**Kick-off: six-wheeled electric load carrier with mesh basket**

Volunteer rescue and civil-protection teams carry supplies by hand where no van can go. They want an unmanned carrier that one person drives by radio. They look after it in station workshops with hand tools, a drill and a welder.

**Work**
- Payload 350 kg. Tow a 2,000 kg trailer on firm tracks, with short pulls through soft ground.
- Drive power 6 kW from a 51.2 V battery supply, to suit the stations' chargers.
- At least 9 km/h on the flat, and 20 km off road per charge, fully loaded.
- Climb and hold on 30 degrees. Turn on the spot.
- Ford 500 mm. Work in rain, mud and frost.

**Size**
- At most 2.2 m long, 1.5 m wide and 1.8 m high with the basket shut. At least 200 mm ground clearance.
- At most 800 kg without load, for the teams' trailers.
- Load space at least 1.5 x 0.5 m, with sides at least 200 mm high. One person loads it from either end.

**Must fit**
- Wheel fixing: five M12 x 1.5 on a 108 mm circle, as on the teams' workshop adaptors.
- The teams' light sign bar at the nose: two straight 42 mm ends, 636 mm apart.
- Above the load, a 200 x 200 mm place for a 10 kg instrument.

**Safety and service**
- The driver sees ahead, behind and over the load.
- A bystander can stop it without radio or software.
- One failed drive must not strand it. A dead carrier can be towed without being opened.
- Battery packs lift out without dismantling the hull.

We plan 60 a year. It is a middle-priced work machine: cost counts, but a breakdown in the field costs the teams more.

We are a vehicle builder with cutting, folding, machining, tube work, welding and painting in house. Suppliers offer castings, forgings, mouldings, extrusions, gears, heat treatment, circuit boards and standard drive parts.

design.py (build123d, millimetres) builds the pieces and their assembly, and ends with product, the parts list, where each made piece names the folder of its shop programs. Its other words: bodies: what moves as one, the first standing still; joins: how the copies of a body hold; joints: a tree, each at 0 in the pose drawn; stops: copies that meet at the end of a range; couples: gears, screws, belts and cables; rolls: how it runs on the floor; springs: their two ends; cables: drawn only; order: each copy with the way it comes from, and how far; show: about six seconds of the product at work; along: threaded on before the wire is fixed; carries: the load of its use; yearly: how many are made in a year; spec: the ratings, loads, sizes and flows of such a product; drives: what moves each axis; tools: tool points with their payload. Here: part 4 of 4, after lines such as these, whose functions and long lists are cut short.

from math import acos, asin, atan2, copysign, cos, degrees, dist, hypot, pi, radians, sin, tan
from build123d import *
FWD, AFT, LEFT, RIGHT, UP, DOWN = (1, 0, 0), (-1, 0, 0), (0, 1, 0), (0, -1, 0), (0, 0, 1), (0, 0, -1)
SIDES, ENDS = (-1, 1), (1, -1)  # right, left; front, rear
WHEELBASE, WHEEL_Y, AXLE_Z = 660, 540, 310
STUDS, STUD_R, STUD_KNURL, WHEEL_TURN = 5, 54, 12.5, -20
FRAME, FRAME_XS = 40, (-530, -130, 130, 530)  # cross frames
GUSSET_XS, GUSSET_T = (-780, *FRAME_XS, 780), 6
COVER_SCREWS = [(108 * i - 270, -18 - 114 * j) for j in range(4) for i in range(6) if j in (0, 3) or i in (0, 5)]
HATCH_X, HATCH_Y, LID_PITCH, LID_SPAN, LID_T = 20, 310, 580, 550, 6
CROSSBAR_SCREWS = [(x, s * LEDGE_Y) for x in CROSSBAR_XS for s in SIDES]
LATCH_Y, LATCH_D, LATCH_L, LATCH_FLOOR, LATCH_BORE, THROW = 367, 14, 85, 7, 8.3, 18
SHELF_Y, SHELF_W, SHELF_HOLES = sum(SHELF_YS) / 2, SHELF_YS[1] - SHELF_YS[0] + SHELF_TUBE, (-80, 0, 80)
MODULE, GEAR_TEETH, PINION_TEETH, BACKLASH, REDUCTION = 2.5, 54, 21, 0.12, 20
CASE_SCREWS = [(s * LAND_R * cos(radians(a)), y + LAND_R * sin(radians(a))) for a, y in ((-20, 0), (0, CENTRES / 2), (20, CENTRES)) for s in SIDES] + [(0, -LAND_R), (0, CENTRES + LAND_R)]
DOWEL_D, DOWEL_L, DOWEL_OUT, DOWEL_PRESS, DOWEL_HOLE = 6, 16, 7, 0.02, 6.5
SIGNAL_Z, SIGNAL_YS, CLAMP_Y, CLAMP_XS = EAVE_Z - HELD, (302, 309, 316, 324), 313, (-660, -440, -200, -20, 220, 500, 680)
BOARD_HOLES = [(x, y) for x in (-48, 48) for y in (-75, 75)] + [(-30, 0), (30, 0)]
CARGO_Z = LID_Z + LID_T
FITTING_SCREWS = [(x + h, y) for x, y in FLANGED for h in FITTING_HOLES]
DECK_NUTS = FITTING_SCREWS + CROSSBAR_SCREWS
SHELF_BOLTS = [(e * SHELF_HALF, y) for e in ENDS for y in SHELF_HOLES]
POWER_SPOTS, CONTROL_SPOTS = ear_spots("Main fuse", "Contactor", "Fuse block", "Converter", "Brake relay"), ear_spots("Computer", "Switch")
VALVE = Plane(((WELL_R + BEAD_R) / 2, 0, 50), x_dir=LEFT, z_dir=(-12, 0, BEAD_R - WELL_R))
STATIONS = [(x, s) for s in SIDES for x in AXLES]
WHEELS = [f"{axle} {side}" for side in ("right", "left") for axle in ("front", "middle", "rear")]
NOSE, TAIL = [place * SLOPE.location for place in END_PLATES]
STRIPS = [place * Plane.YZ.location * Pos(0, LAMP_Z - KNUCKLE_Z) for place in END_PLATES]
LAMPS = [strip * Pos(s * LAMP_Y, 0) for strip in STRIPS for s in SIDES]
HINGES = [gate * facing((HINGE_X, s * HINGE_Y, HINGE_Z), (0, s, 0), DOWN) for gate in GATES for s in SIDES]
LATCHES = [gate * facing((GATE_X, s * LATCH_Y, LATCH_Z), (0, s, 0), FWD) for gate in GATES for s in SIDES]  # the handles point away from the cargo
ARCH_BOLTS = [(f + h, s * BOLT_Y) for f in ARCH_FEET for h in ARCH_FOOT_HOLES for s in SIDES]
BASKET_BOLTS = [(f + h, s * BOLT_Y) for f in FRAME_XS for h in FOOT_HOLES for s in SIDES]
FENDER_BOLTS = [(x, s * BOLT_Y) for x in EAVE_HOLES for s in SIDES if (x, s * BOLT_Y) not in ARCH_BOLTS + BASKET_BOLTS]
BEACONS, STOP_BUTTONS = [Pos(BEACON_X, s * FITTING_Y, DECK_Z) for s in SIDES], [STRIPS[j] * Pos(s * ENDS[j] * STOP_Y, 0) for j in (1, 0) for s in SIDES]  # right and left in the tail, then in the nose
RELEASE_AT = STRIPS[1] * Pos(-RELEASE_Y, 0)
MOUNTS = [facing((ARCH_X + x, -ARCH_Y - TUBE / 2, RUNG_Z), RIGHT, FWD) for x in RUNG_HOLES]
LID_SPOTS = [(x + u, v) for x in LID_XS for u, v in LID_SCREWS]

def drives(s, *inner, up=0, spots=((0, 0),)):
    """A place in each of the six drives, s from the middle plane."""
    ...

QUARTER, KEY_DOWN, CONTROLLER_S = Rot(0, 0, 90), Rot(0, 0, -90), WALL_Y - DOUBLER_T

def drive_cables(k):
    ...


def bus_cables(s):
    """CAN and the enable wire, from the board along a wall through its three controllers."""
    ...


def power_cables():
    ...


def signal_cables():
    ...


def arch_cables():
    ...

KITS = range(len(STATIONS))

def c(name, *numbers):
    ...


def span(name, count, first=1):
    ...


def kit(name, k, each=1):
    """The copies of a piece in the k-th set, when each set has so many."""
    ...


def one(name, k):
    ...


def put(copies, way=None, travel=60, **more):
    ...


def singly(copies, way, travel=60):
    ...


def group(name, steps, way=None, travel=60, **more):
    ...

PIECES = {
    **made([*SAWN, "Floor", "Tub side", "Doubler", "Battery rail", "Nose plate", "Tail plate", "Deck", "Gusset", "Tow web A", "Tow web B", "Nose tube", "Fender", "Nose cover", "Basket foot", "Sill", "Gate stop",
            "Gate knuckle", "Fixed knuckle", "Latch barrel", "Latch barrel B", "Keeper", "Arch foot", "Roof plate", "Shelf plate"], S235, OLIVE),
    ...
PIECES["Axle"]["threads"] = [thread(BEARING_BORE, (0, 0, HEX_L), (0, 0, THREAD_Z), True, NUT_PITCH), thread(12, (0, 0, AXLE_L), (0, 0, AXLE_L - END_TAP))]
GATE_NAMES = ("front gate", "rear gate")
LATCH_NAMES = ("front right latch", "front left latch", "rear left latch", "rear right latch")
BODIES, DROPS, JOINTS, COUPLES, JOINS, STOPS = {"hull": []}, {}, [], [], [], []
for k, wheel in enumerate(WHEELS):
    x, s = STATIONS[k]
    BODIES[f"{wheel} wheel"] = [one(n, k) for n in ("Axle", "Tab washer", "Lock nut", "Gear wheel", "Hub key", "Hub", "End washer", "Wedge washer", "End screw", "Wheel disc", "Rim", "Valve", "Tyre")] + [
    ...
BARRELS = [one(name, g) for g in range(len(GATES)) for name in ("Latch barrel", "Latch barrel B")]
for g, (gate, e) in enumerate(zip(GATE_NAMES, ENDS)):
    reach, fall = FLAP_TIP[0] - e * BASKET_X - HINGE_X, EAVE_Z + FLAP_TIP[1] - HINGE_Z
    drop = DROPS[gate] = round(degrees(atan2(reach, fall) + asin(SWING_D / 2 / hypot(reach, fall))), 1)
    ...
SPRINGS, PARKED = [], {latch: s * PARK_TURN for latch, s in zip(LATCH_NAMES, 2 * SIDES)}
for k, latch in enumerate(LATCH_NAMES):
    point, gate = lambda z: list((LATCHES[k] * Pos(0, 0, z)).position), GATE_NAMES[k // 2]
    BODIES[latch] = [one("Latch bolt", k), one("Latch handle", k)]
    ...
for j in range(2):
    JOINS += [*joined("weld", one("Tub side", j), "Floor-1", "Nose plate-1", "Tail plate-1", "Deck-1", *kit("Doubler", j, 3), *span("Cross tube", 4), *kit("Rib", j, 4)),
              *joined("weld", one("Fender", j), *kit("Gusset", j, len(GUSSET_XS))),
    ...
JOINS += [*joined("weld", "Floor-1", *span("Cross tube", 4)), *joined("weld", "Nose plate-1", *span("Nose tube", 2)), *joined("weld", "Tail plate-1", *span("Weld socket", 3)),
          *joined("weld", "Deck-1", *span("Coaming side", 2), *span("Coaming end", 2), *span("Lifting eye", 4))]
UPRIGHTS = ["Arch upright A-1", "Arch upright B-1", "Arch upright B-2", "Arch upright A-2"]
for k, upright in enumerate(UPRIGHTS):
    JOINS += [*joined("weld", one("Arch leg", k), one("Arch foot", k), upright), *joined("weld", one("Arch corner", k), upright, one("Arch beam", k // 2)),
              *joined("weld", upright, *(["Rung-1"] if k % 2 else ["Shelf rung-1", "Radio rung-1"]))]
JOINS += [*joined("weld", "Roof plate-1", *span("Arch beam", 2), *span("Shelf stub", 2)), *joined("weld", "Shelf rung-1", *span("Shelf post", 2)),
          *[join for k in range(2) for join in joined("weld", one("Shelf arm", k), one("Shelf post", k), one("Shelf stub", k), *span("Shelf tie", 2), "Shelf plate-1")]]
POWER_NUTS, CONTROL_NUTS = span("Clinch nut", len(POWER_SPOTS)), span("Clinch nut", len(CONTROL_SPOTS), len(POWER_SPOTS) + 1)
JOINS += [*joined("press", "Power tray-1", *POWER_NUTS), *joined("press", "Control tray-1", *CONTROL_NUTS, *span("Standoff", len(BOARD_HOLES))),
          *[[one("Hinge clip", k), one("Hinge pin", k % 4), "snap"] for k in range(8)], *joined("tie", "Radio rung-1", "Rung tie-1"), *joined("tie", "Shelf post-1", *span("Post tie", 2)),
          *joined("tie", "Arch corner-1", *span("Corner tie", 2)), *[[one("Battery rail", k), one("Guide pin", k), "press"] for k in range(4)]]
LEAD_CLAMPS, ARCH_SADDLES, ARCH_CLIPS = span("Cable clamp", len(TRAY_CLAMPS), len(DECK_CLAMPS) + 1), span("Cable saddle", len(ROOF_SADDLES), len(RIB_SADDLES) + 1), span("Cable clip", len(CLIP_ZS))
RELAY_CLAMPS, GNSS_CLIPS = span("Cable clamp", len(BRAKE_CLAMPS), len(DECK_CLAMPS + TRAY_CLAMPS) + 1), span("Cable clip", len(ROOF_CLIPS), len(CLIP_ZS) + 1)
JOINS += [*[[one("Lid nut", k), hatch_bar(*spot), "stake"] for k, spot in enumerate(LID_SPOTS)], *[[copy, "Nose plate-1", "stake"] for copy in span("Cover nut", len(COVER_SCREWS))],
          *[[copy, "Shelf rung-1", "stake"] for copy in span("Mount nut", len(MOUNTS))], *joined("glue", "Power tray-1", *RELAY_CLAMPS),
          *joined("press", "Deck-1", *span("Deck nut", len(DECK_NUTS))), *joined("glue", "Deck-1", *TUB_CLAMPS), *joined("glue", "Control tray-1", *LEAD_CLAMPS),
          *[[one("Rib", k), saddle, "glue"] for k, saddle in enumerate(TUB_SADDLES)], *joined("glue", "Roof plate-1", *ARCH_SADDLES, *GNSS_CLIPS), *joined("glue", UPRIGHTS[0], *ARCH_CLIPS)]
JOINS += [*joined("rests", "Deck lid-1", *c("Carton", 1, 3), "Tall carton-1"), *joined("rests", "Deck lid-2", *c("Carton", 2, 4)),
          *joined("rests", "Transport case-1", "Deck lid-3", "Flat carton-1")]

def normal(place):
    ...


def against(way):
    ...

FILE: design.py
def tub_steps():
    steps = [put("Floor-1")]
    for j, s in enumerate(SIDES):
        steps += group(f"side {j + 1}", [put(one("Tub side", j)), put(kit("Doubler", j, 3), (0, -s, 0))], (0, s, 0))
    for j, (plate, end) in enumerate((("Nose plate-1", NOSE), ("Tail plate-1", TAIL))):
        steps += [put(plate, (ENDS[j], 0, 0)), put(kit("Tow eye", j, 2), normal(end)), put([one("Tow web A", j), one("Tow web B", j)], path=[[-ENDS[j] * 5, 0, 0], [0, 0, 500]])]
    return steps + [put(span("Nose tube", 2), FWD), put(span("Weld socket", 2), normal(TAIL)), put("Weld socket-3", AFT), put(span("Cross tube", 4), UP, 500), put(span("Rib", 8), UP, 450),
                    put(span("Battery rail", 4), UP, 450), *group("deck", [put("Deck-1"), put(span("Deck nut", len(DECK_NUTS)), DOWN)], UP),
                    put(span("Coaming side", 2), UP), put(span("Coaming end", 2), UP), put(span("Lifting eye", 4), UP), put(span("Guide pin", 4), UP, 450)]


def fender_steps(j):
    return group(f"fender {j + 1}", [put(one("Fender", j)), put(kit("Gusset", j, len(GUSSET_XS)), DOWN)], path=[[0, 0, -20], [0, SIDES[j] * 200, 0]])


def basket_steps():
    steps = []
    for j, s in enumerate(SIDES):
        low, top = kit("Side rail", j, 2)
        steps += group(f"basket side {j + 1}", [put(low), put(kit("End post", j, 2) + kit("Middle post", j, 2), UP), put(top, UP), put(kit("Side mesh", j, 3), (0, s, 0)), put(kit("Basket foot", j, len(FRAME_XS)), DOWN),
                                                put(c("Keeper", j + 1, 4 - j), UP), put(c("Gate stop", j + 1, 4 - j), (0, -s, 0))], *([(0, s, 0)] if j else []))
    return steps + [put(span("Sill", 2), DOWN), put(span("Fixed knuckle", 4), UP)]


def gate_steps(g):
    (low, top), ahead = kit("Gate rail", g, 2), (ENDS[g], 0, 0)
    steps = [put(low), put([*kit("End post", g + 2, 2), one("Middle post", g + 4)], UP), put(top, UP), put(kit("Gate mesh", g, 2), ahead), put(kit("Gate knuckle", g, 2), ahead), put(BARRELS[2 * g:2 * g + 2], UP)]
    steps = group(GATE_NAMES[g], steps, UP, 320)
    for k in (2 * g, 2 * g + 1):
        steps += [put(one("Hinge pin", k), normal(HINGES[k]), 115), *singly([one("Latch spring", k), one("Latch bolt", k)], normal(LATCHES[k]), 125), put(one("Latch handle", k), ahead, 20)]
    return steps + [put(kit("Hinge clip", g, 2) + kit("Hinge clip", g + 2, 2), UP, 15)]


def arch_steps():
    return [put("Roof plate-1"), put(span("Arch beam", 2), DOWN), put(span("Arch corner", 4), DOWN), put(UPRIGHTS, DOWN), put(span("Arch leg", 4), DOWN), put(span("Arch foot", 4), DOWN),
            put("Rung-1", LEFT), put(["Shelf rung-1", "Radio rung-1"], RIGHT), put(span("Shelf post", 2) + span("Shelf stub", 2), UP), put(span("Shelf arm", 2), UP), put(span("Shelf tie", 2), UP),
            put("Shelf plate-1", UP), *[put(span(name, len(MOUNTS)), RIGHT) for name in ("Mount nut", "Mount screw")], put("Radio-1", path=[[0, 0, 1], [-250, 0, 0]]), put(span("Radio screw", 2), DOWN),
            put(span("Shelf screw", len(SHELF_BOLTS)), UP), *[put(kit("Shelf nut", j, len(SHELF_HOLES)), path=[[0, 0, -12], [e * 200, 0, 0]]) for j, e in enumerate(ENDS)],
            put("Drive camera-1", FWD, 80), put("GNSS aerial-1", UP), put(span("Camera screw", 4, 7), DOWN),
            put(["Dome camera-1", "Dome-1"], DOWN), put(["Dome camera-2", "Dome-2"], DOWN), put("Pendant camera-1", DOWN), put(span("Camera screw", 6), UP),
            put("Radio head-1", RIGHT), put(span("Rung screw", 2), LEFT), put("Aerial-1", UP), put(ARCH_SADDLES, DOWN), put(ARCH_CLIPS, LEFT), put(GNSS_CLIPS, UP),
            put(["Rung tie-1", *span("Post tie", 2), *span("Corner tie", 2)], in_place="tied")]


def battery_steps():
    steps, screws = [], iter(span("Unit screw", len(POWER_SPOTS + CONTROL_SPOTS)))
    trays = {"power tray": [put("Power tray-1"), put(POWER_NUTS, DOWN), put(["Main fuse-1", "Contactor-1", "Fuse block-1", "Fuse block-2", "Converter-1", "Brake relay-1", *RELAY_CLAMPS], UP),
                            put([next(screws) for _ in POWER_SPOTS], UP)],
             "control tray": [put("Control tray-1"), put(CONTROL_NUTS + span("Standoff", len(BOARD_HOLES)), DOWN), put(["Computer-1", "Network switch-1", "Vehicle board-1", *LEAD_CLAMPS], UP),
                              put([*screws, *span("Board screw", len(BOARD_HOLES))], UP)]}
    for j, name in enumerate(("control tray", "power tray")):
        steps += [put(one("Battery", j), UP, 450), *group(name, trays[name], UP, 450), put(kit("Battery screw", j, 4), UP, 450)]
    return steps


def drive_steps(k):
    """Gearmotor and wheel end are built on the bench. The one is lowered onto its saddle and dowels, the other goes into it from outside."""
    s = STATIONS[k][1]
    outward, inward = (0, s, 0), (0, -s, 0)
    (inner_cup, outer_cup), (inner_cone, outer_cone) = (kit(n, k, 2) for n in ("Bearing cup", "Bearing cone"))
    balls = lambda name, n: [one(f"{name} bearing {ring_name}", 2 * k + n) for ring_name in ("outer", "inner")]
    wheel_end = [put(one("Bearing housing", k)), put([outer_cup, outer_cone], outward), put(one("Shaft seal", k), outward), put(one("Axle", k), outward, 180), put([inner_cup, inner_cone], inward, 100),
                 *singly([one("Tab washer", k), one("Lock nut", k)], inward, 80), put(one("Hub key", k), (-s, 0, 0), 20), put(one("Housing ring", k), inward, 90)]
    reducer = [put([one(f"Reducer {n}", k) for n in ("case", "output", "input")]), put(one("Pinion key", k), DOWN, 70), put(one("Case cover", k), outward), put(kit("Reducer screw", k, 4), outward)]
    # Pinion and wheel each get both their bearings on the press. The wheel's rim runs between the pinion's bearings, so the two are meshed from the side and go into the case together.
    gears = [*group(f"gear {k + 1}", [put(one("Gear wheel", k)), put(balls("Gear", 1), outward), put(balls("Gear", 0), inward)]),
             *group(f"pinion {k + 1}", [put(one("Pinion", k)), put(balls("Pinion", 1), outward), put(balls("Pinion", 0), inward)], UP)]
    gearmotor = [put(one("Gear case", k)), put(kit("Case dowel", k, 2), inward), put(kit("Wall dowel", k, 2), outward), *group(f"gear set {k + 1}", gears, inward),
                 *group(f"reducer {k + 1}", reducer, inward), put(kit("Case screw", k, len(CASE_SCREWS)), inward, 190), put([one("Motor stator", k), one("Motor rotor", k)], inward),
                 put(kit("Motor screw", k, 4), inward, 150), put([one("Brake body", k), one("Brake disc", k)], inward), put(kit("Brake screw", k, 3), inward)]
    return [*group(f"saddle {k + 1}", [put(one("Motor saddle", k)), put(one("Thermal pad", k), UP, 30)], UP, 500),
            *group(f"gearmotor {k + 1}", gearmotor, path=[[0, -s * (DOWEL_OUT + 2), 0], [0, 0, 180], [0, -s * 100, 0], [0, 0, 400]]),
            *group(f"wheel end {k + 1}", wheel_end, outward, 90), put(kit("Sealing washer", k, 6), outward, 100), put(kit("Housing screw", k, 6), outward, 100)]


def controller_steps(k):
    s = STATIONS[k][1]
    return [put(one("Controller", k), path=[[0, -s * 105, 0], [0, 0, 300]]), put(kit("Controller screw", k, 4), path=[[0, -s * 120, 0], [0, 0, 300]])]


def wheel_steps(k):
    outward, inward = (0, STATIONS[k][1], 0), (0, -STATIONS[k][1], 0)
    return [*group(f"hub {k + 1}", [put(one("Hub", k)), put(kit("Wheel stud", k, STUDS), inward)], outward, 90), *singly([one(n, k) for n in ("End washer", "Wedge washer", "End screw")], outward),
            *group(f"wheel {k + 1}", [put(one("Rim", k)), put(one("Wheel disc", k), outward, 140), put(one("Valve", k), against(normal(drives(WHEEL_Y, QUARTER * VALVE.location)[k])), 45), put(one("Tyre", k), outward, 210)], outward, 220),
            put(kit("Wheel nut", k, STUDS), outward, 130)]


def fitting_steps():
    steps = []
    for k, place in enumerate(LAMPS + STRIPS):
        pair = [one("Lamp bezel", k), one("Lamp lens", k)] if k < len(LAMPS) else [one("Camera bezel", k - len(LAMPS)), one("Camera lens", k - len(LAMPS))]
        steps += [put(pair, normal(place)), put(one("Panel nut", k), path=[list(Vector(normal(place)) * -150), *([[0, -place.position.Y / 5, 0]] if k < len(LAMPS) else []), [0, 0, 150]])]
    under_deck = [put(copy, path=[[0, 0, -45], [0, -s * 120, 0], [0, 0, 150]]) for copy, s in (("Ring nut-1", -1), ("Ring nut-2", 1), ("Gland nut-1", -1))]
    in_ends = [put(copy, path=[[copysign(150, -place.position.X), 0, 0], [0, -place.position.Y / 4, 0], [0, 0, 150]]) for copy, place in zip(span("Ring nut", 5, 3), (*STOP_BUTTONS, RELEASE_AT))]
    return steps + [*[put(c("Stop button base", n) + c("Stop button head", n), way) for n, way in ((1, AFT), (2, AFT), (3, FWD), (4, FWD))], put("Release socket-1", AFT), *in_ends,
                    *[put(c("Beacon base", n) + c("Beacon lens", n), UP) for n in (1, 2)], put("Gland-1", UP), *under_deck,
                    put(["Isolator body-1", "Isolator knob-1"], UP, 80), put(["Charge socket-1", "Module socket-1"], UP, 80), put(span("Deck screw", len(FITTING_SCREWS)), UP),
                    put(span("Drain plug", 2), normal(TAIL)), put("Vent-1", AFT)]


def holder_steps(j):
    inward = -SIDES[j] * 90
    return [put(kit("Cable clamp", j, len(CLAMP_XS)), path=[[0, 0, -20], [0, inward, 0], [0, 0, 120]]), put(kit("Cable saddle", j, len(FRAME_XS)), path=[[0, inward, 0], [0, 0, 160]])]


def eave_nuts(count, first):
    """They go in under the fenders, from either side."""
    return [put(span("Eave nut", count, first)[j::2], path=[[0, 0, -60], [0, s * 250, 0]]) for j, s in enumerate(SIDES)]


FENDERS, FEET, LIDS = len(FENDER_BOLTS), len(BASKET_BOLTS), len(LID_SPOTS)
ORDER = [
    *tub_steps(), *fender_steps(0), *fender_steps(1), put(span("Fender screw", FENDERS), UP), *eave_nuts(FENDERS, 1),
    *fitting_steps(), *[step for steps in (drive_steps, controller_steps) for k in KITS for step in steps(k)], *holder_steps(0), *holder_steps(1), *battery_steps(),
    put(span("Cover nut", len(COVER_SCREWS)), normal(NOSE), 30), put("Nose gasket-1", normal(NOSE), 100), put("Nose cover-1", normal(NOSE), 100), put(span("Cover screw", len(COVER_SCREWS)), normal(NOSE), 30),
    put(span("Crossbar", 2), UP), put(span("Deck screw", len(CROSSBAR_SCREWS), len(FITTING_SCREWS) + 1), UP), put(span("Lid nut", LIDS), UP), put("Lid gasket-1", UP), put(span("Deck lid", 3), UP), put(span("Lid screw", LIDS), UP),
    *group("basket", basket_steps(), UP, 160), put(span("Module screw", FEET), UP, 40), *eave_nuts(FEET, FENDERS + 1),
    *group("arch", arch_steps(), UP, 320), put(span("Module screw", len(ARCH_BOLTS), FEET + 1), UP, 40), *eave_nuts(len(ARCH_BOLTS), FENDERS + FEET + 1),
    *[step for k in KITS for step in wheel_steps(k)], *gate_steps(0), *gate_steps(1),
    put("Transport case-1", path=[[0, 0, 2], [400, 0, 0], [0, 0, 400]]), put("Flat carton-1", path=[[0, 0, 5], [600, 0, 0], [0, 0, 300]]), *singly([*span("Carton", 4), "Tall carton-1"], UP, 300),
]

RATIO, MOTOR_NM, TOP_RPM, EFFICIENCY, PAYLOAD, TOWED = REDUCTION * GEAR_TEETH / PINION_TEETH, 3.2, 4800, 0.9, 350, 2000

product = {
    "name": "Six-wheeled electric carrier with mesh basket",
    "yearly": 60,
    "pieces": PIECES,
    "bodies": BODIES,
    "joins": JOINS,
    "joints": JOINTS,
    "stops": STOPS,
    "couples": COUPLES,
    "springs": SPRINGS,
    # Each motor gives its rated torque up to 6.8 km/h, and its 1 kW from there to 10.9 km/h. Together they pull 2.9 kN rated and 8.6 kN at peak.
    "drives": [{"joint": f"{wheel} wheel", "by": [one("Motor stator", k), one("Motor rotor", k)], "rated": round(MOTOR_NM * RATIO * EFFICIENCY), "peak": round(3 * MOTOR_NM * RATIO * EFFICIENCY),
                "speed": round(6 * TOP_RPM / RATIO), "brake": True} for k, wheel in enumerate(WHEELS)],
    "rolls": {"along": FWD, "wheels": [[f"{wheel} wheel", one("Tyre", k)] for k, wheel in enumerate(WHEELS)]},
    "tools": [{"on": "Deck lid-2", "at": [HATCH_X, 0, CARGO_Z], "payload_kg": PAYLOAD}],
    "carries": [{"on": span("Deck lid", 3), "newtons": round(PAYLOAD * 9.81)}],
    # Supply rails
    #   48 V traction: two 51.2 V 100 Ah packs in parallel, 140 A rated, 300 A peak, 50 mm2: main fuse 350 A, isolator, contactor, two fuse blocks and their links.
    #   Both poles float: nothing is wired to the hull, so that one chafed cable makes no short circuit.
    #   Each controller: its own 80 A fuse and a red and a black 10 mm2 lead; it draws 23 A rated and 50 A at most, and gives its motor 70 A at peak.
    #   Braking feeds the packs. They warm their cells in frost, and charging ends at 90%, which leaves room for 350 m of descent;
    #   while they report that they take no charge, the controllers hold walking pace by shorting the windings.
    #   12 V: the converter, 30 A, fed from the contactor's battery side. One twin lead to the vehicle board (7 A, fuse 10 A), one of 2.5 mm2 to the brake relay (12.5 A, fuse 15 A).
    #   PoE 48 V, 40 W: from the network switch. Charging: 50 A, 10 mm2, from the deck socket to its 60 A fuse and the negative bar.
    # Loads and inputs
    #   Motor: its controller's phase socket, orange 3 x 10 mm2. Hall sensors and thermistor: its sensor socket, grey 8 cores.
    #   Brake: 2.1 A from its own 3 A fuse in the brake relay, black twin lead. A varistor there takes the coil's energy when it is switched off, and lets the brake close fast. No brake has a wire to a controller or to the traction rail.
    #   Controllers and batteries: CAN and the enable wire from the board along each wall, violet; the last unit on each side terminates it.
    #   Stop buttons: all four in series, a yellow twin lead from each end to the board. They carry the contactor's coil, the brake relay's coil and all six enable inputs,
    #   so any one blocks the bridges, opens the traction rail and closes the brakes, rolling or not. The handset's stop, or 0.5 s without a link, drops both coils too.
    #   Release socket: red twin lead of 2.5 mm2 to the brake relay's rest contact, fuse 15 A. To tow a dead carrier, any 12 V battery is plugged in and lifts all six brakes; they close when the plug is pulled.
    #   Contactor coil 0.5 A, brake relay coil 0.15 A, four lamps and two beacons 0.25 A each: switched outputs of the board, twin leads. Computer (with its CAN pair) and network switch: 12 V from the board.
    #   Each of these branches has a resettable fuse on the board. Lamps and beacons share one size of plug, the two stop leads another.
    #   Nose and tail cameras, module socket, computer and arch radio: ports of the switch. Four arch cameras, the GNSS aerial and the rod aerial's amplifier: ports of the radio.
    "cables": [*power_cables(), *[lead for k in KITS for lead in drive_cables(k)], *bus_cables(-1), *bus_cables(1), *signal_cables(), *arch_cables()],
    "order": ORDER,
    "show": [
        {"move": {"roll": 1500}, "seconds": 2},
        {"move": {f"{latch}.slide": THROW for latch in LATCH_NAMES}, "seconds": 0.3},
        {"move": {f"{latch}.turn": angle for latch, angle in PARKED.items()}, "seconds": 0.3},
        {"move": {gate: int(drop) for gate, drop in DROPS.items()}, "seconds": 1},
        {"move": dict.fromkeys(GATE_NAMES, 0), "seconds": 1},
        *[{"move": {f"{latch}.{move}": 0 for latch in LATCH_NAMES}, "seconds": 0.3} for move in ("turn", "slide")],
        {"move": {"roll": 0}, "seconds": 2},
    ],
    # A wheel's 650 Nm is the shock of a kerb or of its brake; its drive gives 444.
    "spec": {"size": [2000, None, 1600], "grams": 733000, "volts": 51.2, "watts": 6000, "mates": [["Hub-1", f"PCD {2 * STUD_R}"]],
             "loads": [*[{"on": eye_copy, "newtons": round(TOWED * 9.81 * 0.25 / 2), "way": AFT} for eye_copy in c("Tow eye", 3, 4)], {"joint": "rear right wheel", "newton_metres": 650}]},
}
